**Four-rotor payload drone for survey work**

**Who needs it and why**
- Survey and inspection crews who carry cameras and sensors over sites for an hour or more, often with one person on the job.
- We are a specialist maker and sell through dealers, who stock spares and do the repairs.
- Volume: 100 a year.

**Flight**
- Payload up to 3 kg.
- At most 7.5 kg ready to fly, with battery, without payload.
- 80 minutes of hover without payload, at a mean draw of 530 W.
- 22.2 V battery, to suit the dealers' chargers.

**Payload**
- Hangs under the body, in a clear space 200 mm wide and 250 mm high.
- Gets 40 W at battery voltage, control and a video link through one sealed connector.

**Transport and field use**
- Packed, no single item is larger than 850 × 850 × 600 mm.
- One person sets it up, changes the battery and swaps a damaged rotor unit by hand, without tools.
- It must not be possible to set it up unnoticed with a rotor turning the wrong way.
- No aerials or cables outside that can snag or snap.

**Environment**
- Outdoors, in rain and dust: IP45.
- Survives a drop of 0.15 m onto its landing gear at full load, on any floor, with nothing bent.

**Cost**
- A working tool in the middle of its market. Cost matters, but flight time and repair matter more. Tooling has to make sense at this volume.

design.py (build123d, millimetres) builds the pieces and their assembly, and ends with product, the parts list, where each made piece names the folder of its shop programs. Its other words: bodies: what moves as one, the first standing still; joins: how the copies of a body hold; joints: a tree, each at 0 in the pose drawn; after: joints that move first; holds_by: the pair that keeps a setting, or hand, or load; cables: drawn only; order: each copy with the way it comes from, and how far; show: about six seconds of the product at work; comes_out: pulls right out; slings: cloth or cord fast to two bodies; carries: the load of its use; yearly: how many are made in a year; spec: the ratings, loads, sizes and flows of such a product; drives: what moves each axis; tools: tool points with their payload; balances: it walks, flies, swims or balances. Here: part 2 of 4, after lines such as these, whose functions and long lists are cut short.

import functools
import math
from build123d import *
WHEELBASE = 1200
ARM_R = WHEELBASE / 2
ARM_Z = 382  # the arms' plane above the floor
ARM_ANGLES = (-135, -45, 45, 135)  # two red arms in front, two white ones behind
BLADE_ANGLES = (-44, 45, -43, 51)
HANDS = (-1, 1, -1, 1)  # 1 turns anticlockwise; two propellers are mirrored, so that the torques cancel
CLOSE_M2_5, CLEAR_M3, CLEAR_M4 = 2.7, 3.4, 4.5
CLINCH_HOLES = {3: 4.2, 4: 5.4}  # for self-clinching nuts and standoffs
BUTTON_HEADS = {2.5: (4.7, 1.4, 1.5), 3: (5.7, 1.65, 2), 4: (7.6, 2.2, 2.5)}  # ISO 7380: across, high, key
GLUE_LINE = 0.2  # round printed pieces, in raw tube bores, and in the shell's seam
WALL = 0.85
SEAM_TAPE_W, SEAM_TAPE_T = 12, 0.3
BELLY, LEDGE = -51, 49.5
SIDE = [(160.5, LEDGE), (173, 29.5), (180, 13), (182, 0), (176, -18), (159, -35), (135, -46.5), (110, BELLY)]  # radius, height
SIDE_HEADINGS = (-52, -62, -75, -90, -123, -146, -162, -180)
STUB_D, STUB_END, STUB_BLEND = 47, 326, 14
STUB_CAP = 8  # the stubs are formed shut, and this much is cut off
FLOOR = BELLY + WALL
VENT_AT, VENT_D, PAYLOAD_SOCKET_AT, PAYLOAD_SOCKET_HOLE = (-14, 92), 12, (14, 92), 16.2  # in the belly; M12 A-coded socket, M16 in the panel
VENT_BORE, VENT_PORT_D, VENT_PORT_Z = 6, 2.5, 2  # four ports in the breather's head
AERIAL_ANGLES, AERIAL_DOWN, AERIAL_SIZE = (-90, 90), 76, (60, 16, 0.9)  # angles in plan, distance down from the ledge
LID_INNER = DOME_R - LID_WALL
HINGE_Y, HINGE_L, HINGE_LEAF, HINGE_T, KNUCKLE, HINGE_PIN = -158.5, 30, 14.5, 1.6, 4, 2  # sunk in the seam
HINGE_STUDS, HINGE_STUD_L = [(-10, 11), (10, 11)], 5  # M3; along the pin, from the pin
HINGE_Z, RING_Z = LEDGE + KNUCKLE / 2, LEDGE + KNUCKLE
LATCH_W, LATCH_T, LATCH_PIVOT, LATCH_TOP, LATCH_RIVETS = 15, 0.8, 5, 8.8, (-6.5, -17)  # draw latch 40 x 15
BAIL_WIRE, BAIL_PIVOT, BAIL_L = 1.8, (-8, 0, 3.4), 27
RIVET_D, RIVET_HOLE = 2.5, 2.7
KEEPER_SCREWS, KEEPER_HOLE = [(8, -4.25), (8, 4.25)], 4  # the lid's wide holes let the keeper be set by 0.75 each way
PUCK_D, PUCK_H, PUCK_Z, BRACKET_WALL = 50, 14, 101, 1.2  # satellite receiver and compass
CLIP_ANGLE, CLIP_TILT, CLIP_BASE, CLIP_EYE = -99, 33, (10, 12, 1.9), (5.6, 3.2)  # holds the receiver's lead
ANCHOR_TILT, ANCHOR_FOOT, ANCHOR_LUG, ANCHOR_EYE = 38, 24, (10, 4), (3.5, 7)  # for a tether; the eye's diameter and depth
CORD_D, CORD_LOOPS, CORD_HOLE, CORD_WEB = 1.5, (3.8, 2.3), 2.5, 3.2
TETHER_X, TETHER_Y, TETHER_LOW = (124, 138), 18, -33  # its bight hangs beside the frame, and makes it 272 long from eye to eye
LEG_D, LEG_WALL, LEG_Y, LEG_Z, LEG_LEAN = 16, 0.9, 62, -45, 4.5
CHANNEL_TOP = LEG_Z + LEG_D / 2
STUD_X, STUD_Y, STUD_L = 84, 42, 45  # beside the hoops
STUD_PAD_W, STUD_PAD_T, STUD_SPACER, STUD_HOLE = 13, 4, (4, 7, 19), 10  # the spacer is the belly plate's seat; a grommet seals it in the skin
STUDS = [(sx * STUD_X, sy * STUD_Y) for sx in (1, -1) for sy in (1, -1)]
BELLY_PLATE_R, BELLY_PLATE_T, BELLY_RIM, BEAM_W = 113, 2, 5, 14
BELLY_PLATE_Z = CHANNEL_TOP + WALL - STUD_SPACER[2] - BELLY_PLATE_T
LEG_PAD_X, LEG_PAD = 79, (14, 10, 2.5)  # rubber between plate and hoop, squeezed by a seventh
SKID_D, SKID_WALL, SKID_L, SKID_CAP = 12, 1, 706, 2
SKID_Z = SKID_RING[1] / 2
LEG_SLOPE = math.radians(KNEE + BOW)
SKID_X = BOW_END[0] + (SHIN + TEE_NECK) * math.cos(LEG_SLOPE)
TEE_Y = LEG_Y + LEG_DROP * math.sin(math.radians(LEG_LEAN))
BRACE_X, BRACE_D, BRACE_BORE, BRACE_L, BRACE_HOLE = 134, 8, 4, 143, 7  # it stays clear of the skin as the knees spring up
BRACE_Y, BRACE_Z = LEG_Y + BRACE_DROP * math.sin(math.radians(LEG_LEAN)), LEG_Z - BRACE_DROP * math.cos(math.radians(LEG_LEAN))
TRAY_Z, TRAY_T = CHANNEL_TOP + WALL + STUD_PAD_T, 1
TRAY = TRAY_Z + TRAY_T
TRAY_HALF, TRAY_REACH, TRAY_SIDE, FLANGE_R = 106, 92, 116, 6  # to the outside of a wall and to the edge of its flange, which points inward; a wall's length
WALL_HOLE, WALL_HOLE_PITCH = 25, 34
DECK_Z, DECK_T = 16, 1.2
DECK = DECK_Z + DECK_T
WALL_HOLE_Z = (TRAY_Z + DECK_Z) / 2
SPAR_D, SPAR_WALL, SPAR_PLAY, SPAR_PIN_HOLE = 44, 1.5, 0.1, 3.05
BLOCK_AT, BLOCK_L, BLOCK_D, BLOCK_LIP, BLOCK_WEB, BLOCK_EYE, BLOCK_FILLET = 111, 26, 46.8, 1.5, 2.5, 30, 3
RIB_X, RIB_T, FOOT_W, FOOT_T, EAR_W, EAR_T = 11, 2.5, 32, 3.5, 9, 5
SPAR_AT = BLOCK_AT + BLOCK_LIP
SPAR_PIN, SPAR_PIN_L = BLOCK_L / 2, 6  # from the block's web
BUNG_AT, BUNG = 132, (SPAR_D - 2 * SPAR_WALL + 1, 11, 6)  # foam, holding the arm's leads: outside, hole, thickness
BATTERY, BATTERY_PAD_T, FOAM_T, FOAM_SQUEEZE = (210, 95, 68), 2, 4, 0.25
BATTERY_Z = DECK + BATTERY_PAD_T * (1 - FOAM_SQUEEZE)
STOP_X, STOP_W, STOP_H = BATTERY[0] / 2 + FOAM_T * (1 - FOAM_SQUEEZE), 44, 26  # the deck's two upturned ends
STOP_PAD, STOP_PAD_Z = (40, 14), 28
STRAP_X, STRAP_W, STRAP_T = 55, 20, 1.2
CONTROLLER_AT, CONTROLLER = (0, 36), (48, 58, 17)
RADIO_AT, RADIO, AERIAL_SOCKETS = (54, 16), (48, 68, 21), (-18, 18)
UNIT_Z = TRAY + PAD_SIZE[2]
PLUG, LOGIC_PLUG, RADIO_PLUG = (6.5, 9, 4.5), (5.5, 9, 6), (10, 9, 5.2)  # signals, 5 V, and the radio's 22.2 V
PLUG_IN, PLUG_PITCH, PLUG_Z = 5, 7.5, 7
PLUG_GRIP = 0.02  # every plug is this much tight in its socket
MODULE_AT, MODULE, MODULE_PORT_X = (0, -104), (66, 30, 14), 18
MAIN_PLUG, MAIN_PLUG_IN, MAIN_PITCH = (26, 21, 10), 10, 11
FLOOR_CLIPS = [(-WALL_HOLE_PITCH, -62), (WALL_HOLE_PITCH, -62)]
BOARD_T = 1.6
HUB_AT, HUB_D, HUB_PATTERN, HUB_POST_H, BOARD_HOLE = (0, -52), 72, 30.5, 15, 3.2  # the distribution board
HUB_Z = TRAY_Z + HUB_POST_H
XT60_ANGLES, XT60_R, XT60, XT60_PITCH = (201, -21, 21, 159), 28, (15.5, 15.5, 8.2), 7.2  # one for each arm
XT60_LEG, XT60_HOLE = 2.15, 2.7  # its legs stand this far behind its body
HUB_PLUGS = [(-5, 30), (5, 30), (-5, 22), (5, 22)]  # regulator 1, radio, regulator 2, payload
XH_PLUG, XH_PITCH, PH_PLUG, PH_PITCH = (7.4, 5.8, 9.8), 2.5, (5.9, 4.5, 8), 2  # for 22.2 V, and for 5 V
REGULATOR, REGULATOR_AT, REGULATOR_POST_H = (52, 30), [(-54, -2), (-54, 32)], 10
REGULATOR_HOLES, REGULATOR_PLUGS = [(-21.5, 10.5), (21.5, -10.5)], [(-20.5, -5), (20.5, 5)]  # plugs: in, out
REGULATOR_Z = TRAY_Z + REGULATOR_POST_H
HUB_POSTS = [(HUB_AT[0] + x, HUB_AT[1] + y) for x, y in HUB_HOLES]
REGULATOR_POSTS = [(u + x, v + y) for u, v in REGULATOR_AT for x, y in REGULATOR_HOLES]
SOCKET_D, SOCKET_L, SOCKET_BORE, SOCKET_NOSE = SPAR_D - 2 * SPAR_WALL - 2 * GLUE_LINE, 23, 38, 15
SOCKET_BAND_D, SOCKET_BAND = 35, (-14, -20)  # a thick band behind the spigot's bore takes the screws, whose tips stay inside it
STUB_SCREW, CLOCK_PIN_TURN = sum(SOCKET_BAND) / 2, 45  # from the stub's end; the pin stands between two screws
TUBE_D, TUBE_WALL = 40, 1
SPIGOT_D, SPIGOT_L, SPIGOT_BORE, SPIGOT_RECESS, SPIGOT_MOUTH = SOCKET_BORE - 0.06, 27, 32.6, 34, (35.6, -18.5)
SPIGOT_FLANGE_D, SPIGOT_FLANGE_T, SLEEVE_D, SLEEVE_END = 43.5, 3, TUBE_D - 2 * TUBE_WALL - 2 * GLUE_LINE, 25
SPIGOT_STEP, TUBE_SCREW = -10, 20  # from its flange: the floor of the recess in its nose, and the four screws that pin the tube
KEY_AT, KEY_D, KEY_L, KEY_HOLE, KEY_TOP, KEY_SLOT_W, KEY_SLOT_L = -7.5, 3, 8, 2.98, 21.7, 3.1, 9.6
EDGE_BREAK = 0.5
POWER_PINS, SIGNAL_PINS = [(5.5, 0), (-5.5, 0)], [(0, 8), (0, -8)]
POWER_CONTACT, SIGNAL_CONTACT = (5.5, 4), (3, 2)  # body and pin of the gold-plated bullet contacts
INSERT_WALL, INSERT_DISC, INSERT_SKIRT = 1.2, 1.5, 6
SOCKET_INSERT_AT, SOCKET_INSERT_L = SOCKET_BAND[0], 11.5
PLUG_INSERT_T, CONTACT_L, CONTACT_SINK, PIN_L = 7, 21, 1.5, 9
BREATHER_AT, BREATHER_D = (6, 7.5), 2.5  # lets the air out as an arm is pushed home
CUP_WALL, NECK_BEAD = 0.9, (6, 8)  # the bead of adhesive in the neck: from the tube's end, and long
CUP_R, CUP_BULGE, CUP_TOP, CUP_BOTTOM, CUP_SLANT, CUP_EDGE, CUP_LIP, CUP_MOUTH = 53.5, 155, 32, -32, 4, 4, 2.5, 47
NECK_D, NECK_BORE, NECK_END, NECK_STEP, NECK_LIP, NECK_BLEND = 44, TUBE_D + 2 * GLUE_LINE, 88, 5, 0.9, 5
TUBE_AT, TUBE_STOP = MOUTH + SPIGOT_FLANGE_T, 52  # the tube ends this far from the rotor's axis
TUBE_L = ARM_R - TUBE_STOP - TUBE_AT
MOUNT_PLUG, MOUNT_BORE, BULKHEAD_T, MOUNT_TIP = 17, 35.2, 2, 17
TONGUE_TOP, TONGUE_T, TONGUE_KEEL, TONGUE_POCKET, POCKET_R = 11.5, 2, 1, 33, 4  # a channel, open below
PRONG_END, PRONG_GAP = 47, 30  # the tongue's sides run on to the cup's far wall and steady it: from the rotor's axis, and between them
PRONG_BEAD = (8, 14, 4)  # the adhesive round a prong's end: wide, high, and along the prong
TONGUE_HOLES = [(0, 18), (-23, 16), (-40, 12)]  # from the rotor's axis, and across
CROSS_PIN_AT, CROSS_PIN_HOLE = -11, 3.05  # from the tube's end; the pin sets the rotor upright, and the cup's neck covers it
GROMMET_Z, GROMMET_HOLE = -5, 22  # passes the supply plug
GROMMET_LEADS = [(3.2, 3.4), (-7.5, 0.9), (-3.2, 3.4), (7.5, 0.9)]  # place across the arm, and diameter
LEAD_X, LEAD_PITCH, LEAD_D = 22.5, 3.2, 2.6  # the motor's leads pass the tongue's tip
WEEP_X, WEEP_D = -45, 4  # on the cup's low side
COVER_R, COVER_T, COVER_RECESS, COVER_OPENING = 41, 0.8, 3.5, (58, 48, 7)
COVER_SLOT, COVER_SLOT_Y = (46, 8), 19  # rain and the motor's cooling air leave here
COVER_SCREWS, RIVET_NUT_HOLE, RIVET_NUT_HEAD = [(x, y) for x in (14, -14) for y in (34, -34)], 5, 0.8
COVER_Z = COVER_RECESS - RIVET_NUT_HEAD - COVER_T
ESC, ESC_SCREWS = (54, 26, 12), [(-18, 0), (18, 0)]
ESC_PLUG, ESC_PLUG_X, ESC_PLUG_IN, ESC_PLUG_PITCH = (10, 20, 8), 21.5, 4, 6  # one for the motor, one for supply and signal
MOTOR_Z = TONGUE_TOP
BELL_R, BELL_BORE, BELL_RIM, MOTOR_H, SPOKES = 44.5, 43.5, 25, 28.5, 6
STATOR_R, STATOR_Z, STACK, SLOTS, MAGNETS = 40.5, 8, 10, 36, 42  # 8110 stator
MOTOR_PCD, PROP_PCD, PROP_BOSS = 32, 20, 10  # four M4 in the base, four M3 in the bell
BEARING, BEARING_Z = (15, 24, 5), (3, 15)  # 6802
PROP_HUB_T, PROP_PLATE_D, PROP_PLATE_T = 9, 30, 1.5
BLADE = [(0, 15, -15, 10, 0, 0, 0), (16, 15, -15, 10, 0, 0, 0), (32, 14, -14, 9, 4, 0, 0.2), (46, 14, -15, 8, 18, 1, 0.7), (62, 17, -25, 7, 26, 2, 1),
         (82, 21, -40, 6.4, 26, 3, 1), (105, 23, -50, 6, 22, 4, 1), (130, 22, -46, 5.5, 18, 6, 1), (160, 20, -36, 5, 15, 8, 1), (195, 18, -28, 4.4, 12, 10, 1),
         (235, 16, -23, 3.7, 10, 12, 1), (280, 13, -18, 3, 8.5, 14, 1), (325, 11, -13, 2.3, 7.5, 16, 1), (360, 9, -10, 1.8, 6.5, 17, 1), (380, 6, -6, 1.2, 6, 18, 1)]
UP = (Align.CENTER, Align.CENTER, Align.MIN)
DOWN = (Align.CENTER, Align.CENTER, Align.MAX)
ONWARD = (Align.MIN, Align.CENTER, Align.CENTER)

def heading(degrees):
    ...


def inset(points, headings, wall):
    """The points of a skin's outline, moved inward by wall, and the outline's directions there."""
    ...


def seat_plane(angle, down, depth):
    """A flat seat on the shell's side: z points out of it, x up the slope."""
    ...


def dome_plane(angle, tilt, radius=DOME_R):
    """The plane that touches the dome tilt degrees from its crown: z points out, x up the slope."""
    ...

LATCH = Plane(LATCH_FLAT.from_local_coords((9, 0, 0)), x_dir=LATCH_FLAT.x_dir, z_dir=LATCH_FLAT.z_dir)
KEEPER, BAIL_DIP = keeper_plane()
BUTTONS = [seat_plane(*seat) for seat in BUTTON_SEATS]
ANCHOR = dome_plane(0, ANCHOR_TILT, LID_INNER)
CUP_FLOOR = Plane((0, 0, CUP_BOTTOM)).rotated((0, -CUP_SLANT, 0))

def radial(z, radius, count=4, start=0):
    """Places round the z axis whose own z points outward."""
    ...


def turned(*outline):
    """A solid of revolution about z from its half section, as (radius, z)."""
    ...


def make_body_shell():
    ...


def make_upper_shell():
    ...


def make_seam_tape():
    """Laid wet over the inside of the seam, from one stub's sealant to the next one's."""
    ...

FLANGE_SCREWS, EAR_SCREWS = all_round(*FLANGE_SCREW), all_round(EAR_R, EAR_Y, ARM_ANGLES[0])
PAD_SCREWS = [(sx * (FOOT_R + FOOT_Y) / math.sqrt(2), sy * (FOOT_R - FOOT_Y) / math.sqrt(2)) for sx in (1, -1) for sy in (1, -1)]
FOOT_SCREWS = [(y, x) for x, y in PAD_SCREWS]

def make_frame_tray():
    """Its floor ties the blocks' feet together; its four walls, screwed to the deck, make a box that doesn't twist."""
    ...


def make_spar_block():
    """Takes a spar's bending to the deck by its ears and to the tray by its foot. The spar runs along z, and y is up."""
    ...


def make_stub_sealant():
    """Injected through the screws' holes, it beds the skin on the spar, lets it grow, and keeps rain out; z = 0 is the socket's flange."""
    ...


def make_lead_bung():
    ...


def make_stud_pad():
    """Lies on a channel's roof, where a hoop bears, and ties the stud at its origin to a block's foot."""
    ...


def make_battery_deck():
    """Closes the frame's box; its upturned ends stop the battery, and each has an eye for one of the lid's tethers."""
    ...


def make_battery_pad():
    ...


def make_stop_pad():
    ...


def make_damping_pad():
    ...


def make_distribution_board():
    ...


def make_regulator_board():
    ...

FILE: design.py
# The contacts are potted into their inserts against a master plug, so that every arm fits every socket of its hand.
def insert(seat, neck, way, reach, pin_angle):
    """A disc that lies on a shoulder at z = 0 in the bore seat, and a cross that holds the contacts, both toward way (1 or -1).

    The other way a skirt enters the bore neck, and its slot straddles a cross pin."""
    front, back = (UP, DOWN)[::way]
    contacts = [(places, body / 2 + GLUE_LINE) for places, (body, _) in ((POWER_PINS, POWER_CONTACT), (SIGNAL_PINS, SIGNAL_CONTACT))]
    with BuildPart() as solid:
        Cylinder(neck / 2 - GLUE_LINE, INSERT_SKIRT, align=back)
        Cylinder(neck / 2 - GLUE_LINE - INSERT_WALL, INSERT_SKIRT, align=back, mode=Mode.SUBTRACT)
        chamfer(solid.edges().group_by(Axis.Z)[0 if way > 0 else -1].sort_by(SortBy.RADIUS)[-1], 0.3)
        Box(neck, KEY_D + 2 * GLUE_LINE, 2 * INSERT_SKIRT, rotation=(0, 0, pin_angle), align=ONWARD, mode=Mode.SUBTRACT)
        Cylinder(seat / 2 - GLUE_LINE, INSERT_DISC, align=front)
        with BuildSketch():
            for places, radius in contacts:
                SlotCenterPoint((0, 0), places[0], 2 * (radius + INSERT_WALL))
        extrude(amount=way * reach)
        for places, radius in (*contacts, ([BREATHER_AT], BREATHER_D / 2)):
            with Locations(*places):
                Hole(radius)
    return solid.part


def make_socket_insert():
    return insert(SOCKET_BORE, SOCKET_BAND_D, 1, SOCKET_INSERT_L, CLOCK_PIN_TURN)


def make_plug_insert():
    return insert(SPIGOT_RECESS, SPIGOT_BORE, -1, PLUG_INSERT_T, 90)


# ================================================================ motor mount and cup
TONGUE_END, MOUNT_END = TUBE_STOP + MOUNT_TIP, TUBE_STOP + PRONG_END
MOUNT_OUTSIDE = [(SLEEVE_D / 2 - EDGE_BREAK, -MOUNT_PLUG), (SLEEVE_D / 2, EDGE_BREAK - MOUNT_PLUG), (SLEEVE_D / 2, 0), (TUBE_D / 2, 0), (TUBE_D / 2, MOUNT_END)]


def mount_holes():
    """The place on the tongue, with z pointing up, and the diameter: the motor's four screws, and three windows."""
    motor = [(heading(45 + 90 * k) * MOTOR_PCD / 2, CLEAR_M4) for k in range(4)]
    return [(Pos(at.Y, TONGUE_TOP, TUBE_STOP + at.X) * Rot(-90, 0, 0), d) for at, d in [*motor, *[(Vector(x, 0), d) for x, d in TONGUE_HOLES]]]


def make_motor_mount():
    """A plug in the tube, a bulkhead that shuts it, and a forked tongue that the motor is screwed to. z = 0 is the tube's end, and y is up."""
    with BuildPart() as mount:
        with BuildSketch(Plane.XZ):
            Polygon((0, 0), (MOUNT_BORE / 2, 0), (MOUNT_BORE / 2, -MOUNT_PLUG), *MOUNT_OUTSIDE, (0, MOUNT_END), align=None)
        revolve(axis=Axis.Z)
        for y, side in ((TONGUE_TOP, Align.MIN), (TONGUE_KEEL, Align.MAX)):
            with Locations((0, y, BULKHEAD_T)):
                Box(2 * TUBE_D, TUBE_D, MOUNT_END, align=(Align.CENTER, side, Align.MIN), mode=Mode.SUBTRACT)
        with BuildSketch(Plane.XZ):
            with Locations((0, BULKHEAD_T)):
                RectangleRounded(TONGUE_POCKET, 2 * MOUNT_END, POCKET_R, align=(Align.CENTER, Align.MIN))
        extrude(amount=TONGUE_T - TONGUE_TOP, mode=Mode.SUBTRACT)
        with BuildSketch(Plane.XZ):
            with Locations((0, MOUNT_END)):
                SlotOverall(2 * (MOUNT_END - TONGUE_END), PRONG_GAP, rotation=90)
        extrude(amount=-TONGUE_TOP, mode=Mode.SUBTRACT)
        for place, d in mount_holes():
            with Locations(place):
                Cylinder(d / 2, TONGUE_T, align=DOWN, mode=Mode.SUBTRACT)
        with Locations((0, GROMMET_Z, 0)):
            Cylinder(GROMMET_HOLE / 2, BULKHEAD_T, align=UP, mode=Mode.SUBTRACT)
        with Locations((0, 0, CROSS_PIN_AT)):
            Cylinder(CROSS_PIN_HOLE / 2, TUBE_D, rotation=(0, 90, 0), mode=Mode.SUBTRACT)
    return mount.part


def cup_hull(wall):
    """The shut cup as it is moulded: its skin, or with wall the room inside. The rotor's axis is z; the neck points along -x."""
    neck, lip, end = NECK_D / 2 - wall, NECK_BORE / 2 + NECK_LIP - wall, wall - NECK_END - STUB_CAP
    with BuildPart() as solid:
        with BuildSketch(Plane.XZ):
            with BuildLine():
                high = CUP_TOP + 2 * CUP_EDGE
                narrow = CUP_R - CUP_BULGE + math.sqrt((CUP_BULGE - wall) ** 2 - high**2)
                ThreePointArc((narrow, high), (CUP_R - wall, 0), (narrow, -high))
                Polyline((narrow, -high), (0, -high), (0, high), (narrow, high))
            make_face()
        revolve(axis=Axis.Z)
        split(bisect_by=CUP_FLOOR.offset(wall))
        split(bisect_by=Plane.XY.offset(CUP_TOP - wall), keep=Keep.BOTTOM)
        for side, radius in ((0, CUP_EDGE), (-1, CUP_LIP)):
            fillet(solid.faces().filter_by(GeomType.PLANE).sort_by(Axis.Z)[side].edges(), radius - wall)
        with BuildSketch():
            with BuildLine():
                Polyline((-NECK_END, lip), (end, lip), (end, 0), (-COVER_R / 2, 0), (-COVER_R / 2, neck), (NECK_STEP - NECK_END, neck))
                TangentArc((NECK_STEP - NECK_END, neck), (-NECK_END, lip), tangent=(-1, 0))
            make_face()
        revolve(axis=Axis.X)
        fillet([edge for edge in solid.edges().filter_by(GeomType.BSPLINE) if abs((edge @ 0.5).Z) < NECK_D / 2 + 1], NECK_BLEND + wall)
        with Locations(CUP_FLOOR.offset(wall)):  # the cover's recess
            top = COVER_R + 0.3 + wall * math.tan(math.pi / 8)
            Cone(top + COVER_RECESS, top, COVER_RECESS, align=UP, mode=Mode.SUBTRACT)
    return solid.part


RIVET_NUTS = [CUP_FLOOR.location * Pos(x, y, COVER_RECESS) * Rot(180, 0, 0) for x, y in COVER_SCREWS]


def cup_holes():
    """The cup's drilled holes: the place on the skin, with z pointing out, and the diameter."""
    return [*[(place, RIVET_NUT_HOLE) for place in RIVET_NUTS], (CUP_FLOOR.location * Pos(WEEP_X, 0) * Rot(180, 0, 0), WEEP_D)]


def make_motor_cup():
    """Its neck slips over the tube, and is bonded to it at the lip, which is bored to fit, and by a bead at its root; its far wall is bonded to the mount."""
    with BuildPart() as cup:
        add(cup_hull(0))
        add(cup_hull(CUP_WALL), mode=Mode.SUBTRACT)
        split(bisect_by=Plane.YZ.offset(-NECK_END))
        with Locations((0, 0, CUP_TOP)):
            Cylinder(CUP_MOUTH, 4 * CUP_WALL, mode=Mode.SUBTRACT)
        with Locations(Plane.YZ.offset(-NECK_END)):
            Cylinder(NECK_BORE / 2, NECK_STEP, align=UP, mode=Mode.SUBTRACT)
        with BuildSketch():
            RectangleRounded(*COVER_OPENING)
        extrude(amount=2 * CUP_BOTTOM, mode=Mode.SUBTRACT)
        for place, d in cup_holes():
            with Locations(place):
                Cylinder(d / 2, 5 * CUP_WALL, mode=Mode.SUBTRACT)
    return cup.part


def make_prong_bead(side):
    """Laid on the cup's far wall, it takes a prong's end as the cup is pushed home; so the speed controller's mass can't swing the cup against the bell."""
    wide, high, along = PRONG_BEAD
    with BuildPart() as bead:
        with BuildSketch(Plane.YZ.offset(PRONG_END - along)):
            with Locations((side * (PRONG_GAP + TUBE_D) / 4, (TONGUE_KEEL + TONGUE_TOP) / 2)):
                RectangleRounded(wide, high, wide / 4)
        extrude(amount=CUP_R)
        add(cup_hull(CUP_WALL), mode=Mode.INTERSECT)
        add(Plane.YZ.offset(-TUBE_STOP) * make_motor_mount(), mode=Mode.SUBTRACT)
    return bead.part


def make_cup_cover():
    """Carries the sealed speed controller and takes its heat."""
    with BuildPart() as cover:
        with BuildSketch():
            Circle(COVER_R)
            with GridLocations(0, 2 * COVER_SLOT_Y, 1, 2):
                SlotOverall(*COVER_SLOT, mode=Mode.SUBTRACT)
        extrude(amount=COVER_T)
        with Locations(*COVER_SCREWS, *ESC_SCREWS):
            Hole(CLEAR_M3 / 2)
    return cover.part


def make_propeller_plate():
    with BuildPart() as plate:
        Cylinder(PROP_PLATE_D / 2, PROP_PLATE_T, align=UP)
        Hole(PROP_BOSS / 2 + 0.15)
        with PolarLocations(PROP_PCD / 2, 4, 45):
            Hole(CLEAR_M3 / 2)
    return plate.part


# ================================================================ bought: carbon tubes
def carbon_tube(d, wall, length, holes=()):
    """Roll-wrapped stock tube from z = 0, which its seller cuts to length and drills; each hole is a place on the skin, with z pointing out, and a diameter."""
    with BuildPart() as tube:
        with BuildSketch():
            Circle(d / 2)
            Circle(d / 2 - wall, mode=Mode.SUBTRACT)
        extrude(amount=length)
        for place, size in holes:
            with Locations(place):
                Hole(size / 2, 2 * wall)
    return tube.part


def make_spar():
    """Runs through a stub from the block to the socket, with room for the sealant."""
    screws = [(place, CLOSE_M2_5) for place in radial(STUB_END + STUB_SCREW - SPAR_AT, SPAR_D / 2)]
    return carbon_tube(SPAR_D, SPAR_WALL, STUB_END - SPAR_AT, [*screws, (radial(SPAR_PIN - BLOCK_LIP, SPAR_D / 2, 1, 90)[0], SPAR_PIN_HOLE)])


def make_arm_tube():
    screws = [(place, CLOSE_M2_5) for place in radial(TUBE_SCREW - SPIGOT_FLANGE_T, TUBE_D / 2)]
    return carbon_tube(TUBE_D, TUBE_WALL, TUBE_L, screws + [(place, CROSS_PIN_HOLE) for place in radial(TUBE_L + CROSS_PIN_AT, TUBE_D / 2, 2)])


def make_skid():
    return carbon_tube(SKID_D, SKID_WALL, SKID_L)


# ================================================================ bought: motor and propeller
def make_motor_base():
    """Four feet, the bearing tube, and the spider that carries the stator."""
    outer, top = BEARING[1] / 2, BEARING_Z[1] + BEARING[2]
    with BuildPart() as base:
        Cylinder(outer + 2, top, align=UP)
        with PolarLocations(MOTOR_PCD / 2 - 2, 4, 45):
            Box(13, 9, 6, align=UP)
        with BuildSketch(Plane.XY.offset(STATOR_Z)):
            Circle(29)
            Circle(27, mode=Mode.SUBTRACT)
            with PolarLocations(20, SPOKES, 30):
                Rectangle(16, 3)
        extrude(amount=STACK)
        add(turned((0, 0), (outer, 0), (outer, BEARING_Z[0] + BEARING[2]), (outer - 1, BEARING_Z[0] + BEARING[2]),
                   (outer - 1, BEARING_Z[1]), (outer, BEARING_Z[1]), (outer, top), (0, top)), mode=Mode.SUBTRACT)
        with PolarLocations(MOTOR_PCD / 2, 4, 45):
            Cylinder(2, 6, align=UP, mode=Mode.SUBTRACT)
    return base.part


def make_motor_stator():
    with BuildPart() as stator:
        with BuildSketch(Plane.XY.offset(STATOR_Z)):
            Circle(31.5)
            with PolarLocations(35.5, SLOTS):
                Rectangle(9, 2.4)
            with PolarLocations(STATOR_R - 0.55, SLOTS):
                Rectangle(1, 5.4)
            Circle(29, mode=Mode.SUBTRACT)
        extrude(amount=STACK)
    return stator.part


def make_motor_windings():
    """A coil on each tooth; the ring under them joins the phases and takes the three leads."""
    with BuildPart() as coil:
        with BuildSketch(Plane.YZ.offset(32)):
            with Locations((0, STATOR_Z + STACK / 2)):
                SlotOverall(STACK + 4.6, 5.2, rotation=90)
                Rectangle(2.4, STACK, mode=Mode.SUBTRACT)
        extrude(amount=7.2)
    with BuildPart() as windings:
        with BuildSketch(Plane.XY.offset(STATOR_Z - 2.8)):
            Circle(33)
            Circle(30.5, mode=Mode.SUBTRACT)
            with Locations((LEAD_X + 3, 0)):
                Rectangle(13, 9)
        extrude(amount=1.5)
        with PolarLocations(0, SLOTS):
            add(coil.part)
    return windings.part


def make_motor_bearing():
    bore, outer, width = BEARING[0] / 2, BEARING[1] / 2, BEARING[2]
    return turned((bore, 0), (bore + 1.4, 0), (bore + 1.4, 0.4), (outer - 1.4, 0.4), (outer - 1.4, 0), (outer, 0), (outer, width), (outer - 1.4, width),
                  (outer - 1.4, width - 0.4), (bore + 1.4, width - 0.4), (bore + 1.4, width), (bore, width))

def make_motor_bell():
    """Hollow shaft, hub with the propeller's boss, six spokes and the magnets' ring."""
    shaft, low, high, boss = BEARING[0] / 2 - 0.03, BEARING_Z[0] - 0.05, BEARING_Z[1] + BEARING[2] + 0.05, MOTOR_H + PROP_HUB_T + PROP_PLATE_T + 1.5
    with BuildPart() as bell:
        add(turned((4, 1.5), (8.8, 1.5), (8.8, low), (shaft, low), (shaft, high), (8.8, high), (8.8, 21.5), (15, 21.5), (18, 25.5), (BELL_BORE, 22), (BELL_BORE, 5), (BELL_R, 5),
                   (BELL_R, BELL_RIM - 1), (BELL_R - 1, BELL_RIM), (42, BELL_RIM), (17, MOTOR_H), (PROP_BOSS / 2, MOTOR_H), (PROP_BOSS / 2, boss), (4, boss)))
        with BuildSketch(Plane.XY.offset(21)) as windows:
            Circle(42)
            Circle(19, mode=Mode.SUBTRACT)
            with PolarLocations(30, SPOKES):
                Trapezoid(14, 30, 84, rotation=90, mode=Mode.SUBTRACT)
            fillet(windows.vertices(), 2)
        extrude(amount=10, mode=Mode.SUBTRACT)
        with Locations((0, 0, MOTOR_H)):
            with PolarLocations(PROP_PCD / 2, 4, 45):
                Hole(1.5, 6.5)
    return bell.part


def make_motor_magnets():
    with BuildPart() as magnets:
        with BuildSketch(Plane.XY.offset(STATOR_Z - 0.5)):
            Circle(BELL_BORE)
            Circle(BELL_BORE - 0.5, mode=Mode.SUBTRACT)
            with PolarLocations(STATOR_R + 1.7, MAGNETS):
                Rectangle(2.2, 5)
        extrude(amount=STACK + 1)
    return magnets.part


def blade_section(row, end, hand):
    """The blade's outline at one radius, on the end (1 or -1) of a propeller of that hand."""
    radius, lead, trail, thickness, angle, rise, foil = row
    faces = []
    for side in (1, -1):
        points = []
        for k in range(11):
            turn = math.pi * k / 10
            along = (1 - math.cos(turn)) / 2
            y = lead + (trail - lead) * along
            body = math.sin(turn) ** (0.35 + 0.65 * foil) * (1 + 0.55 * foil * math.cos(turn)) if 0 < k < 10 else 0
            camber = 0.1 * foil * (lead - trail) * along * (1 - along)
            points.append((end * radius, end * hand * y, PROP_HUB_T / 2 + rise + math.tan(math.radians(angle)) * (y - (lead + trail) / 2) + camber + side * body * thickness / 2))
        faces.append(Edge.make_spline(points[:: end * hand * side], parameters=list(range(11))))
    return Wire(faces)


def propeller(hand):
    with BuildPart() as prop:
        add(Solid.make_loft([blade_section(row, -1, hand) for row in BLADE[:0:-1]] + [blade_section(row, 1, hand) for row in BLADE]))
        for z, way in ((0, DOWN), (PROP_HUB_T, UP)):  # the hub's two flat faces
            with Locations((0, 0, z)):
                Box(40, 40, 5, align=way, mode=Mode.SUBTRACT)
        Cylinder(PROP_BOSS / 2 + 0.03, 30, mode=Mode.SUBTRACT)
        with PolarLocations(PROP_PCD / 2, 4, 45):
            Cylinder(1.6, 30, mode=Mode.SUBTRACT)
    return prop.part


def make_propeller_ccw():
    return propeller(1)


def make_propeller_cw():
    return propeller(-1)


# ================================================================ bought: electrics
def case(size, corner, edge=0.8):
    with BuildPart() as box:
        with BuildSketch():
            RectangleRounded(*size[:2], corner)
        extrude(amount=size[2])
        chamfer(box.edges().group_by(Axis.Z)[-1], edge)
    return box.part


def ports(size, turn, *across):
    """Places of the plugs in the rear end of a case, or, turned by 180, in its front: on its face, y pointing out."""
    return [Rot(0, 0, turn) * Pos(x, size[1] / 2, PLUG_Z) for x in across]


def row(count):
    return [(k - (count - 1) / 2) * PLUG_PITCH for k in range(count)]


# Front: throttle 2, radio, receiver, power module, throttle 1. Rear: throttle 4, safety button, payload, throttle 3, with the two 5 V inputs after the first.
CONTROLLER_PORTS, LOGIC_PORTS = ports(CONTROLLER, 180, *row(5)) + ports(CONTROLLER, 0, row(6)[0], *row(6)[3:]), ports(CONTROLLER, 0, *row(6)[1:3])
RADIO_PORTS, RADIO_SUPPLY_PORT = ports(RADIO, 180, -PLUG_PITCH) + ports(RADIO, 0, 0), ports(RADIO, 180, PLUG_PITCH / 2)[0]  # data, video; supply
MODULE_PORTS = ports(MODULE, 0, -MODULE_PORT_X, MODULE_PORT_X)  # current and voltage, power button
RECEIVER_PORT = ports((PUCK_D, PUCK_D), 180, 0)[0]
MAIN_PORTS = [Rot(0, 0, turn) * Pos(MAIN_PLUG_IN - MODULE[0] / 2 - MAIN_PLUG[0], 0, MODULE[2] / 2) for turn in (0, 180)]  # battery, distribution board


def side_plug(size, grip=0):
    with BuildPart() as plug:
        with Locations((0, size[1] / 2 - PLUG_IN, 0)):
            Box(size[0] + grip, *size[1:])
            with Locations((0, 0, size[2] / 2)):  # the key
                Box(2, size[1], 1.2)
    return plug.part


def make_signal_plug():
    return side_plug(PLUG, PLUG_GRIP)


def make_logic_supply_plug():
    return side_plug(LOGIC_PLUG, PLUG_GRIP)


def make_radio_supply_plug():
    return side_plug(RADIO_PLUG, PLUG_GRIP)


def make_flight_controller():
    with BuildPart() as unit:
        add(case(CONTROLLER, 1.2))
        for places, size in ((CONTROLLER_PORTS, PLUG), (LOGIC_PORTS, LOGIC_PLUG)):
            with Locations(*places):
                add(side_plug(size), mode=Mode.SUBTRACT)
        with Locations((0, 0, CONTROLLER[2])):
            Box(CONTROLLER[0] - 8, CONTROLLER[1] - 14, 0.6, mode=Mode.SUBTRACT)
    return unit.part


def make_radio_unit():
    with BuildPart() as unit:
        add(case(RADIO, 3))
        for places, size in ((RADIO_PORTS, PLUG), ([RADIO_SUPPLY_PORT], RADIO_PLUG)):
            with Locations(*places):
                add(side_plug(size), mode=Mode.SUBTRACT)
        with Locations((0, -14, RADIO[2])):  # the fan's grille
            for k in range(-3, 4):
                with Locations((3 * k, 0)):
                    Box(1.6, 2 * math.sqrt(11**2 - (3 * k) ** 2), 4, mode=Mode.SUBTRACT)
        with Locations((0, 0, RADIO[2])):  # the sunk heads of its cover's screws
            with GridLocations(RADIO[0] - 8, RADIO[1] - 8, 2, 2):
                Cylinder(2, 1, mode=Mode.SUBTRACT)
        with Locations(*[(x, -RADIO[1] / 2, PLUG_Z) for x in AERIAL_SOCKETS]):
            Cylinder(2, 10, rotation=(90, 0, 0))
    return unit.part


def make_satellite_receiver():
    with BuildPart() as puck:
        Cylinder(PUCK_D / 2, PUCK_H, align=UP)
        fillet(puck.edges().sort_by(Axis.Z)[-1], 4)
        with Locations(RECEIVER_PORT):
            add(side_plug(PLUG), mode=Mode.SUBTRACT)
    return puck.part


def lining(depth):
    """A layer on the inside of the shell's round side."""
    with BuildPart() as layer:
        with BuildSketch(Plane.XZ):
            with BuildLine():
                outer, inner = (Spline(*points, tangents=ways) for points, ways in (inset(SIDE, SIDE_HEADINGS, wall) for wall in (WALL, WALL + depth)))
                for end in (0, 1):
                    Line(outer @ end, inner @ end)
            make_face()
        revolve(axis=Axis.Z)
    return layer.part


def make_aerial():
    """A flexible dipole, stuck upright inside the shell's side, across the seam's tape; its lead plugs into the socket in its middle."""
    length, width, thickness = AERIAL_SIZE
    with BuildPart() as tape:
        add(lining(SEAM_TAPE_T))
        Box(WHEELBASE, WHEELBASE, SEAM_TAPE_W, mode=Mode.INTERSECT)
    with BuildPart() as aerial:
        add(lining(thickness))
        with Locations(seat_plane(90, AERIAL_DOWN, WALL)):
            Box(length, width, length, mode=Mode.INTERSECT)
            with Locations((0, 0, -thickness / 2)):
                Cylinder(2, 3, align=DOWN)
        add(tape.part, mode=Mode.SUBTRACT)
    return aerial.part


def make_battery():
    with BuildPart() as pack:
        Box(*BATTERY, align=UP)
        fillet(pack.edges(), 4)
    return pack.part


def make_battery_strap():
    """Round the battery, through two slots and under the deck; z = 0 is the deck's underside."""
    high = BATTERY_Z + BATTERY[2] - DECK_Z
    with BuildPart() as strap:
        with BuildSketch(Plane.YZ):
            with Locations((0, high / 2)):
                RectangleRounded(BATTERY[1] + 2 * STRAP_T, high + 2 * STRAP_T, 1 + STRAP_T)
                RectangleRounded(BATTERY[1], high, 1, mode=Mode.SUBTRACT)
            with Locations((0, high + 1.5 * STRAP_T)):  # the overlap that fastens it
                Rectangle(60, STRAP_T)
        extrude(amount=STRAP_W / 2, both=True)
    return strap.part


def make_power_module():
    """A Hall current sensor and the main switch in a case: the battery plugs into its -x end, the distribution board into the other."""
    with BuildPart() as module:
        add(case(MODULE, 1.5))
        with Locations(*MAIN_PORTS):
            add(keyed_plug(*MAIN_PLUG), mode=Mode.SUBTRACT)
        with Locations(*MODULE_PORTS):
            add(side_plug(PLUG), mode=Mode.SUBTRACT)
    return module.part


def keyed_plug(length, width, height, grip=0):
    """The body of an XT plug along +x; two cut corners keep it from going in the wrong way round."""
    with BuildPart() as plug:
        Box(length, width, height + grip, align=ONWARD)
        chamfer(plug.edges().filter_by(Axis.X).group_by(Axis.Y)[0], height / 4)
    return plug.part


def make_battery_plug():
    return keyed_plug(*MAIN_PLUG, PLUG_GRIP)


def make_main_lead_plug():
    return keyed_plug(*MAIN_PLUG, PLUG_GRIP)


def make_arm_lead_socket():
    with BuildPart() as socket:
        add(keyed_plug(*XT60))
        with Locations((XT60[0] - 7, 0, 0)):
            add(keyed_plug(7, XT60[1] - 2, XT60[2] - 2), mode=Mode.SUBTRACT)
        with Locations(*[(-XT60_LEG, side * XT60_PITCH / 2, 0) for side in (1, -1)]):  # the two legs
            Box(2 * XT60_LEG, 2, 2)
            Cylinder(XT60_HOLE / 2 - 0.2, XT60[2] / 2 + BOARD_T + 1, align=DOWN)
    return socket.part


def make_arm_lead_plug():
    with BuildPart() as plug:
        add(keyed_plug(9, *XT60[1:]))
        with Locations((-7, 0, 0)):
            add(keyed_plug(7, XT60[1] - 2, XT60[2] - 2, PLUG_GRIP))
    return plug.part


def board_plug(size):
    """A two-way header with its plug."""
    with BuildPart() as plug:
        Box(*size[:2], size[2] - 2.8, align=UP)
        Box(size[0] - 1.4, size[1] - 1.6, size[2], align=UP)
    return plug.part


def make_payload_socket():
    """Its flange, with a seal under it, lies on z = 0; the solder cups are the stub at its back."""
    return turned((0, -19), (4, -19), (4, -15), (8, -15), (8, 0), (10, 0), (10, 4), (6, 4), (6, -5), (4.2, -5), (4.2, 3), (0, 3))


def make_payload_cap():
    return turned((0, 3.5), (4.5, 3.5), (4.5, -3), (6, -3), (6, 4), (7.5, 4), (7.5, 8), (6.5, 9), (0, 9))


def contact_socket(body, pin):
    return turned((0, 0), (body / 2, 0), (body / 2, CONTACT_L), (pin / 2, CONTACT_L), (pin / 2, CONTACT_L - PIN_L), (0, CONTACT_L - PIN_L))


def contact_pin(body, pin):
    return turned((0, -PIN_L), (pin / 2 - 0.5, -PIN_L), (pin / 2, 0.8 - PIN_L), (pin / 2, 0), (body / 2, 0), (body / 2, PLUG_INSERT_T + 3), (0, PLUG_INSERT_T + 3))


def make_power_socket():
    return contact_socket(*POWER_CONTACT)


def make_signal_socket():
    return contact_socket(*SIGNAL_CONTACT)


def make_power_pin():
    return contact_pin(*POWER_CONTACT)


def make_signal_pin():
    return contact_pin(*SIGNAL_CONTACT)


MOTOR_PORT, SUPPLY_PORT = (Pos(x, 0, ESC[2] - ESC_PLUG_IN) * Rot(0, -90, 0) for x in (-ESC_PLUG_X, ESC_PLUG_X))


def make_motor_plug():
    return keyed_plug(*ESC_PLUG, PLUG_GRIP)


def make_supply_plug():
    return keyed_plug(*ESC_PLUG, PLUG_GRIP)


def make_speed_controller():
    with BuildPart() as unit:
        add(case(ESC, 2))
        with Locations(MOTOR_PORT, SUPPLY_PORT):
            add(keyed_plug(*ESC_PLUG), mode=Mode.SUBTRACT)
        with Locations(*ESC_SCREWS):
            Cylinder(1.5, 6.5, align=UP, mode=Mode.SUBTRACT)
    return unit.part


def make_button_body():
    with BuildPart() as body:
        add(turned((0, -18), (5, -18), (5, -12), (6, -12), (6, 0), (7, 0), (7, 0.7), (6.2, 1.5), (4.6, 1.5), (4.6, -2.6), (0, -2.6)))
        with Locations((0, -2.5, -18), (0, 2.5, -18)):  # solder tabs
            Box(2.2, 0.5, 5, align=DOWN)
    return body.part


def make_button_cap():
    return turned((0, -1), (4.5, -1), (4.5, 1.55), (4.25, 1.8), (0, 1.8))


# ================================================================ bought: hinge, latch, seals and fasteners
def hinge_leaf(side, knuckles):
    """A leaf of the shut hinge, above (side 1) or below (-1) its pin, which runs along x."""
    with BuildPart() as leaf:
        with Locations((0, (HINGE_LEAF + KNUCKLE / 2 + 0.2) / 2, side * (KNUCKLE - HINGE_T) / 2)):
            Box(HINGE_L, HINGE_LEAF - KNUCKLE / 2 - 0.2, HINGE_T)
        for x, length in knuckles:
            with Locations((x, KNUCKLE / 2, side * (KNUCKLE - HINGE_T) / 2)):
                Box(length, KNUCKLE, HINGE_T)
            with Locations((x, 0, 0)):
                Cylinder(KNUCKLE / 2, length, rotation=(0, 90, 0))
        with Locations(*[(x, y, side * (KNUCKLE + HINGE_STUD_L) / 2) for x, y in HINGE_STUDS]):
            Cylinder(1.5, HINGE_STUD_L)
    return leaf.part


def make_hinge_lower_leaf():
    with BuildPart() as leaf:
        add(hinge_leaf(-1, [(-HINGE_L / 3, HINGE_L / 3), (HINGE_L / 3, HINGE_L / 3)]))
        Cylinder(HINGE_PIN / 2, HINGE_L, rotation=(0, 90, 0))
    return leaf.part


def make_hinge_upper_leaf():
    with BuildPart() as leaf:
        add(hinge_leaf(1, [(0, HINGE_L / 3 - 0.2)]))
        Cylinder(HINGE_PIN / 2 + 0.03, HINGE_L, rotation=(0, 90, 0), mode=Mode.SUBTRACT)
    return leaf.part


LEVER_W = LATCH_W - 2 * BAIL_WIRE - 2


def make_latch_base():
    wide, ear = LEVER_W - 2 * LATCH_T - 0.3, 2.7
    with BuildPart() as base:
        with Locations((-21, 0, LATCH_T / 2)):
            Box(21 + ear, wide, LATCH_T, align=ONWARD)
        fillet(base.edges().filter_by(Axis.Z).group_by(Axis.X)[0], wide / 3)
        with BuildSketch(Plane.XZ):
            with Locations((0, LATCH_PIVOT)):
                Circle(ear)
                Rectangle(2 * ear, LATCH_PIVOT, align=(Align.CENTER, Align.MAX))
        extrude(amount=wide / 2, both=True)
        with Locations((0, 0, LATCH_T)):
            Box(3 * ear, wide - 2 * LATCH_T, 20, align=UP, mode=Mode.SUBTRACT)
        with Locations(*[(x, 0) for x in LATCH_RIVETS]):
            Hole(RIVET_HOLE / 2)
        with Locations((0, 0, LATCH_PIVOT)):
            Cylinder(1, LEVER_W + 1.4, rotation=(90, 0, 0))
    return base.part


def make_latch_lever():
    tail = -25
    with BuildPart() as lever:
        with BuildSketch(Plane.XZ):
            for at, radius in (((0, LATCH_PIVOT), LATCH_TOP - LATCH_PIVOT), (BAIL_PIVOT[::2], BAIL_WIRE / 2 + LATCH_T), ((0.72 * tail, LATCH_TOP - LATCH_T), LATCH_T)):
                with Locations(at):
                    Circle(radius)
            make_hull()
        extrude(amount=LEVER_W / 2, both=True)
        with Locations((0, 0, LATCH_TOP - LATCH_T)):
            Box(60, LEVER_W - 2 * LATCH_T, 20, align=DOWN, mode=Mode.SUBTRACT)
            Box(10, LEVER_W - 2 * LATCH_T, 4, align=ONWARD, mode=Mode.SUBTRACT)
        with BuildSketch(Plane.XZ):  # the finger tab
            with Locations((0, LATCH_TOP)):
                Polygon((0.7 * tail, 0), (0.85 * tail, 0), (tail, 2 * LATCH_T), (tail, LATCH_T), (0.85 * tail, -LATCH_T), (0.7 * tail, -LATCH_T), align=None)
        extrude(amount=LEVER_W / 2, both=True)
        for at, d in (((0, 0, LATCH_PIVOT), 2), (BAIL_PIVOT, BAIL_WIRE)):
            with Locations(at):
                Cylinder(d / 2 + 0.05, LATCH_W, rotation=(90, 0, 0), mode=Mode.SUBTRACT)
    return lever.part


def make_latch_bail():
    """The wire loop, about its own pivot."""
    y, back = (LATCH_W - BAIL_WIRE) / 2, -BAIL_WIRE / 2 - 0.2
    with BuildPart() as bail:
        with BuildLine():
            FilletPolyline((back, -y), (BAIL_L, -y), (BAIL_L, y), (back, y), radius=2.3)
        with BuildSketch(Plane.YZ.offset(back)):
            with Locations((-y, 0)):
                Circle(BAIL_WIRE / 2)
        sweep()
        with Locations((0, -y + 1.35, 0), (0, y - 1.35, 0)):
            Cylinder(BAIL_WIRE / 2 - 0.05, 2.7, rotation=(90, 0, 0))
    return bail.part


def make_latch_keeper():
    with BuildPart() as keeper:
        with Locations((0.2, 0, LATCH_T / 2)):
            Box(11.3, LATCH_W, LATCH_T, align=ONWARD)
        fillet(keeper.edges().filter_by(Axis.Z), 1.2)
        with BuildSketch(Plane.XZ):  # the hook
            Polygon((1, 0), (1, LATCH_T), (0, LATCH_T), (0, 5.2), (1.2, 6.6), (0.6, 7.2), (-LATCH_T, 5.5), (-LATCH_T, 0.5), (-0.3, 0), align=None)
        extrude(amount=LATCH_W / 4, both=True)
        with Locations(*KEEPER_SCREWS):
            Hole(RIVET_HOLE / 2)
    return keeper.part


def make_vent():
    """An open breather for the barometer: the air turns under its cap, and a mesh behind the ports keeps out spray and insects."""
    with BuildPart() as vent:
        add(turned((0, -10), (VENT_D / 2, -10), (VENT_D / 2, 0), (8.5, 0), (8.5, 4), (7, 5.5), (0, 5.5)))
        with Locations((0, 0, 2 * VENT_PORT_Z)):
            Cylinder(VENT_BORE / 2, 2 * VENT_D, align=DOWN, mode=Mode.SUBTRACT)
        with Locations(*radial(VENT_PORT_Z, 0)):
            Cylinder(VENT_PORT_D / 2, VENT_D, align=UP, mode=Mode.SUBTRACT)
    return vent.part


def grommet(hole, panel):
    """A push-in grommet, still solid: its barb passes the hole."""
    seat, barb, flange = hole / 2, hole / 2 + 0.8, hole / 2 + 2
    return turned((0, 2), (0, -panel - 2), (barb - 0.6, -panel - 2), (barb, -panel), (seat, -panel), (seat, 0), (flange, 0), (flange, 1.2), (flange - 0.8, 2))


def make_lead_grommet():
    """Grips and seals each of the arm's four leads; it is slit to take them."""
    with BuildPart() as seal:
        add(grommet(GROMMET_HOLE, BULKHEAD_T))
        for x, d in GROMMET_LEADS:
            with Locations((x, 0)):
                Hole(d / 2)
    return seal.part


def open_grommet(hole, panel):
    with BuildPart() as seal:
        add(grommet(hole, panel))
        Hole(hole / 2 - 1.5)
    return seal.part


# A tether's two loops, each with z through it, and x from the hole that it passes toward the cord
TETHER_LOOPS = [ANCHOR.location * Pos(0, 0, -ANCHOR_EYE[1]) * Rot(0, 90, 0), Pos(STOP_X + DECK_T / 2, 0, DECK_Z + STOP_H - CORD_WEB) * Rot(90, 0, 90)]


def make_lid_tether():
    """As it hangs beside the frame when the lid is shut."""
    lid, deck = [(loop * Pos(2 * radius, 0)).position for loop, radius in zip(TETHER_LOOPS, CORD_LOOPS)]
    (near, far), rise = TETHER_X, Vector(0, 0, 8)
    with BuildPart() as tether:
        with BuildLine() as cord:
            FilletPolyline(lid, lid - ANCHOR.z_dir * rise.Z, (near, -TETHER_Y, deck.Z + rise.Z), (far, -TETHER_Y, TETHER_LOW), (far, TETHER_Y, TETHER_LOW),
                           (near, TETHER_Y, deck.Z + rise.Z), deck + rise, deck, radius=4)
        with BuildSketch(Plane(lid, z_dir=-ANCHOR.z_dir)):
            Circle(CORD_D / 2)
        sweep(path=cord.line)
        for loop, radius in zip(TETHER_LOOPS, CORD_LOOPS):
            with Locations(loop * Pos(radius, 0)):
                Torus(radius, CORD_D / 2)
        with Locations(lid, deck):  # the knots
            Sphere(0.8 * CORD_D)
    return tether.part


def o_ring(bore, cord):
    with BuildPart() as ring:
        Torus((bore + cord) / 2, cord / 2)
    return ring.part


def make_cable_clip():
    """Its foam tape follows the inside of the dome, which touches z = 0."""
    length, width, base = CLIP_BASE
    with BuildPart() as clip:
        Box(length, width, base, align=DOWN)
        with BuildSketch(Plane.YZ):
            with Locations((0, -base - CLIP_EYE[1] / 2)):
                RectangleRounded(CLIP_EYE[0] + 2, CLIP_EYE[1] + 2, 1.5)
                RectangleRounded(*CLIP_EYE, 0.5, mode=Mode.SUBTRACT)
        extrude(amount=length / 4, both=True)
        with Locations((0, 0, -LID_INNER)):
            Sphere(LID_INNER, rotation=(90, 0, 0), mode=Mode.INTERSECT)
    return clip.part


def make_skid_plug():
    """Three ribs, 0.5 over the tube's bore, grip it."""
    core, rib = SKID_D / 2 - SKID_WALL - 0.4, SKID_D / 2 - SKID_WALL + 0.25
    ribs = [p for z in (-9, -6, -3) for p in ((core, z), (rib, z + 1), (rib, z + 2), (core, z + 2))]
    return turned((0, -9), *ribs, (core, 0), (SKID_D / 2, 0), (SKID_D / 2, SKID_CAP - 0.8), (SKID_D / 2 - 0.8, SKID_CAP), (0, SKID_CAP))


def dowel(length):
    """ISO 2338"""
    return turned((0, 0), (1.2, 0), (KEY_D / 2, 0.3), (KEY_D / 2, length - 0.3), (1.2, length), (0, length))


def screw(d, length, head, key, top):
    """A socket screw: head is the half section of its head, from the shank outward and up to top."""
    with BuildPart() as solid:
        add(turned((0, -length), (0.38 * d, -length), (d / 2, 0.12 * d - length), *head, (0, top)))
        with BuildSketch(Plane.XY.offset(top)):
            RegularPolygon(key / 2, 6, major_radius=False)
        extrude(amount=-0.35 * d, mode=Mode.SUBTRACT)
    return solid.part


@functools.cache
def button_screw(d, length):
    """ISO 7380"""
    across, high, key = BUTTON_HEADS[d]
    return screw(d, length, [(d / 2, 0), (across / 2, 0), (across / 2, 0.15 * high), (0.45 * across, 0.4 * high), (0.25 * across, high)], key, high)


def hexagon(flats, height, bore):
    with BuildPart() as solid:
        with BuildSketch():
            RegularPolygon(flats / 2, 6, major_radius=False)
            Circle(bore / 2, mode=Mode.SUBTRACT)
        extrude(amount=height)
    return solid.part


def make_gear_stud():
    with BuildPart() as bolt:
        with BuildSketch():
            RegularPolygon(3.5, 6, major_radius=False)
        extrude(amount=2.8)
        add(turned((0, -STUD_L), (1.55, -STUD_L), (2, 0.5 - STUD_L), (2, 0), (0, 0)))
    return bolt.part


def make_gear_nut():
    """DIN 315, M4"""
    with BuildPart() as nut:
        add(turned((0, 0), (4, 0), (3.2, 5.2), (0, 5.2)))
        with BuildSketch(Plane.XZ):
            Polygon((3, 1.9), (3.7, 1.9), (7.8, 5.2), (10, 9.2), (6.8, 10.4), (3, 5.2), align=None)
            mirror(about=Plane.YZ)
        extrude(amount=0.8, both=True)
        Hole(2)
    return nut.part


def clinch_nut(d):
    shank, (across, high) = CLINCH_HOLES[d] / 2, {3: (6.3, 1.5), 4: (7.9, 2)}[d]
    return turned((d / 2, -0.9), (shank, -0.9), (shank, 0), (across / 2, 0), (across / 2, high), (d / 2, high))


def make_rivet_nut():
    """As it is set; z = 0 is the underside of its head."""
    return turned((1.5, -8.2), (2.45, -8.2), (2.45, 0), (4, 0), (4, RIVET_NUT_HEAD), (1.85, RIVET_NUT_HEAD), (1.85, -4.5), (1.5, -4.5))


def sleeve(bore, outside, length):
    """A washer, a ring or a standoff."""
    return turned((bore / 2, 0), (outside / 2, 0), (outside / 2, length), (bore / 2, length))


def make_keeper_nut():
    """ISO 10511, M2.5"""
    with BuildPart() as nut:
        add(hexagon(5, 2, 2.5))
        add(sleeve(2.5, 4.7, 2.75))
    return nut.part


def rivet(grip):
    head = [(RIVET_D / 2, 0), (2.2, 0), (1.6, 0.9), (0.7, 1.4), (0, 1.5)]
    return turned(*[(r, -grip - z) for r, z in head[::-1]], *head)


# ================================================================ places
BODY = Pos(0, 0, ARM_Z)
OVER = Rot(180, 0, 0)
ARMS = [BODY * Rot(0, 0, angle) for angle in ARM_ANGLES]
KEYS = [0 if hand > 0 else 180 for hand in HANDS]  # key up or down: an arm stands upright only in a socket of its own hand
SOCKETS = [arm * Plane.YZ.offset(STUB_END).location * Rot(0, 0, key) for arm, key in zip(ARMS, KEYS)]
SPIGOTS = [socket * Pos(0, 0, SOCKET_NOSE) for socket in SOCKETS]
BLOCKS, SPARS, MOUNTS = ([arm * Plane.YZ.offset(r).location for arm in ARMS] for r in (BLOCK_AT, SPAR_AT, ARM_R - TUBE_STOP))
WALL_GROMMETS = [BODY * Rot(0, 0, turn) * Pos(TRAY_HALF - TRAY_T, k * WALL_HOLE_PITCH, WALL_HOLE_Z) * Rot(0, -90, 0) for turn, k in ((-90, -1), (-90, 0), (-90, 1), (90, 0))]
SIDES = [BODY * Rot(0, 0, turn) for turn in (0, 180)]
STOP_PADS = [side * Plane.YZ.offset(STOP_X - FOAM_T).location * Pos(0, STOP_PAD_Z) for side in SIDES]
CLIPS = [BODY * dome_plane(CLIP_ANGLE, CLIP_TILT, LID_INNER).location] + [BODY * Pos(x, y, TRAY) * OVER * Rot(0, 0, 90) for x, y in FLOOR_CLIPS]
CUPS = [arm * Pos(ARM_R, 0, 0) for arm in ARMS]
COVERS = [cup * CUP_FLOOR.location * Pos(0, 0, COVER_Z) for cup in CUPS]
MOTORS = [cup * Pos(0, 0, MOTOR_Z) for cup in CUPS]
ROTORS = [motor * Rot(0, 0, blade - arm) for motor, blade, arm in zip(MOTORS, BLADE_ANGLES, ARM_ANGLES)]
HUB = BODY * Pos(*HUB_AT, HUB_Z)
XT60S = [HUB * Rot(0, 0, angle) * Pos(XT60_R, 0, BOARD_T + XT60[2] / 2) for angle in XT60_ANGLES]
REGULATORS = [BODY * Pos(x, y, REGULATOR_Z) for x, y in REGULATOR_AT]
REGULATOR_INLETS, REGULATOR_OUTLETS = ([board * Pos(x, y, BOARD_T) * Rot(0, 0, 90) for board in REGULATORS] for x, y in REGULATOR_PLUGS)
BOARD_PLUGS = [HUB * Pos(x, y, BOARD_T) for x, y in HUB_PLUGS] + REGULATOR_INLETS
CONTROLLER_PLACE, RADIO_PLACE = BODY * Pos(*CONTROLLER_AT, UNIT_Z), BODY * Pos(*RADIO_AT, UNIT_Z)
MODULE_PLACE, RECEIVER_PLACE = BODY * Pos(*MODULE_AT, DECK), BODY * Pos(0, 0, PUCK_Z)
SIGNAL_PLUGS = [place * port for place, sockets in ((CONTROLLER_PLACE, CONTROLLER_PORTS), (RADIO_PLACE, RADIO_PORTS), (MODULE_PLACE, MODULE_PORTS),
                                                    (RECEIVER_PLACE, [RECEIVER_PORT])) for port in sockets]
LOGIC_PLUGS, RADIO_PLUG_PLACE = [CONTROLLER_PLACE * port for port in LOGIC_PORTS], RADIO_PLACE * RADIO_SUPPLY_PORT
MAIN_PLUGS = [MODULE_PLACE * port for port in MAIN_PORTS]
PAYLOAD_SOCKET = BODY * Pos(*PAYLOAD_SOCKET_AT, BELLY) * OVER
HINGE = BODY * Pos(0, HINGE_Y, HINGE_Z)
LATCH_PLACE, KEEPER_PLACE = BODY * LATCH.location, BODY * KEEPER.location
BUTTON_PLACES = [BODY * seat.location for seat in BUTTONS]
CORNERS = [(turn, side) for turn in (0, 180) for side in (1, -1)]
LEGS = [side * Pos(0, LEG_Y, LEG_Z) * Rot(90 + LEG_LEAN, 0, 0) for side in SIDES]
BRACES = [side * Pos(BRACE_X, 0, BRACE_Z) * Rot(90, 0, 0) for side in SIDES]
STUD_PADS = [BODY * Pos(x, y, CHANNEL_TOP + WALL) * Rot(0, 0, math.degrees(math.atan2(v - y, u - x))) for (x, y), (u, v) in zip(STUDS, PAD_SCREWS)]
LEG_PADS = [(sx * LEG_PAD_X, sy * LEG_Y) for sx in (1, -1) for sy in (1, -1)]
SKIDS = [Pos(x, 0, SKID_Z) * Rot(90, 0, 0) for x in (SKID_X, -SKID_X)]
SHIN_ROLL = math.degrees(math.atan(1 / math.tan(LEG_SLOPE) / math.cos(math.radians(LEG_LEAN))))
TEES = [Rot(0, 0, turn) * Pos(SKID_X, side * TEE_Y, SKID_Z) * Rot(0, -SHIN_ROLL, 0) * Rot(0, 0, -90 * side) for turn, side in CORNERS]


def cross(radius):
    """Four places on a circle, on the diagonals."""
    return [Pos(heading(45 + 90 * k) * radius) for k in range(4)]


def at(place, *point):
    """A point of a placed piece, in the product."""
    return (place * Pos(*point)).position if point else place.position


def way(place, *direction):
    return at(place, *direction) - at(place)


if __name__ == "__main__":
    tube, cup = make_arm_tube(), make_motor_cup()

    def copies(piece, places):
        return [place * piece for place in places]

    def body(points, z, turn=Rot(0, 0, 0)):
        return [BODY * Pos(x, y, z) * turn for x, y in points]

    def each(frames, places):
        return [frame * place for frame in frames for place in places]

    assembly = Compound(children=[
        BODY * make_body_shell(),  # Body shell-1
        BODY * make_upper_shell(),  # Upper shell-1
        *copies(make_seam_tape(), [BODY * Rot(0, 0, 90 * k) for k in range(4)]),  # Seam tape
        BODY * Pos(0, 0, TRAY_Z) * make_frame_tray(),  # Frame tray-1
        *copies(clinch_nut(3), body(FLANGE_SCREWS, DECK_Z - TRAY_T, OVER)),  # Flange nut
        *copies(clinch_nut(4), body(FOOT_SCREWS, TRAY_Z, OVER)),  # Foot nut
        *copies(sleeve(3, CLINCH_HOLES[3], HUB_POST_H), body(HUB_POSTS, TRAY_Z)),  # Distribution board post
        *copies(sleeve(3, CLINCH_HOLES[3], REGULATOR_POST_H), body(REGULATOR_POSTS, TRAY_Z)),  # Regulator post
        *copies(open_grommet(WALL_HOLE, TRAY_T), WALL_GROMMETS),  # Wall grommet
        *copies(make_spar_block(), BLOCKS),  # Spar block
        *copies(button_screw(4, 8), body(FOOT_SCREWS + PAD_SCREWS, TRAY + FOOT_T)),  # Foot screw
        *copies(make_spar(), SPARS),  # Spar
        *copies(dowel(SPAR_PIN_L), each(BLOCKS, radial(SPAR_PIN, BLOCK_D / 2 - SPAR_PIN_L + 1, 1, 90))),  # Spar pin
        *copies(make_lead_bung(), each(SPARS, [Pos(0, 0, BUNG_AT - SPAR_AT)])),  # Lead bung
        *copies(make_stub_sealant(), SOCKETS),  # Stub sealant
        *copies(make_stud_pad(), STUD_PADS),  # Stud pad
        *copies(make_gear_stud(), body(STUDS, TRAY)),  # Gear stud
        *copies(open_grommet(STUD_HOLE, WALL), body(STUDS, BELLY, OVER)),  # Stud grommet
        *copies(sleeve(*STUD_SPACER), body(STUDS, BELLY_PLATE_Z + BELLY_PLATE_T)),  # Stud spacer
        BODY * Pos(*VENT_AT, BELLY) * OVER * make_vent(),  # Vent-1
        *copies(hexagon(14, 3, 12), [BODY * Pos(*VENT_AT, FLOOR), *each(BUTTON_PLACES, [Pos(0, 0, -WALL - 3)])]),  # Panel nut
        PAYLOAD_SOCKET * make_payload_socket(),  # Payload socket-1
        BODY * Pos(*PAYLOAD_SOCKET_AT, FLOOR) * hexagon(19, 3, 16),  # Payload socket nut-1
        PAYLOAD_SOCKET * make_payload_cap(),  # Payload cap-1
        *copies(make_button_body(), BUTTON_PLACES),  # Push button
        *copies(make_button_cap(), BUTTON_PLACES),  # Push button cap
        HUB * make_distribution_board(),  # Distribution board-1
        *copies(make_regulator_board(), REGULATORS),  # Regulator board
        *copies(button_screw(3, 6), body(HUB_POSTS, HUB_Z + BOARD_T) + body(REGULATOR_POSTS, REGULATOR_Z + BOARD_T)),  # Board screw
        *copies(make_arm_lead_socket(), XT60S),  # Arm lead socket
        *copies(make_arm_lead_plug(), each(XT60S, [Pos(XT60[0], 0, 0)])),  # Arm lead plug
        *copies(board_plug(XH_PLUG), BOARD_PLUGS),  # Board plug
        *copies(board_plug(PH_PLUG), REGULATOR_OUTLETS),  # Regulator outlet plug
        *copies(make_damping_pad(), body([CONTROLLER_AT, RADIO_AT], TRAY)),  # Damping pad
        CONTROLLER_PLACE * make_flight_controller(),  # Flight controller-1
        RADIO_PLACE * make_radio_unit(),  # Radio unit-1
        *copies(make_signal_plug(), SIGNAL_PLUGS),  # Signal plug
        *copies(make_logic_supply_plug(), LOGIC_PLUGS),  # Logic supply plug
        RADIO_PLUG_PLACE * make_radio_supply_plug(),  # Radio supply plug-1
        BODY * Pos(0, 0, DECK_Z) * make_battery_deck(),  # Battery deck-1
        *copies(button_screw(4, 6), body(EAR_SCREWS, DECK)),  # Ear screw
        *copies(button_screw(3, 6), body(FLANGE_SCREWS, DECK)),  # Flange screw
        BODY * Pos(0, 0, DECK) * make_battery_pad(),  # Battery pad-1
        *copies(make_stop_pad(), STOP_PADS),  # Stop pad
        BODY * Pos(0, 0, BATTERY_Z) * make_battery(),  # Battery-1
        *copies(make_battery_strap(), body([(STRAP_X, 0), (-STRAP_X, 0)], DECK_Z)),  # Battery strap
        MODULE_PLACE * make_power_module(),  # Power module-1
        MAIN_PLUGS[0] * make_battery_plug(),  # Battery plug-1
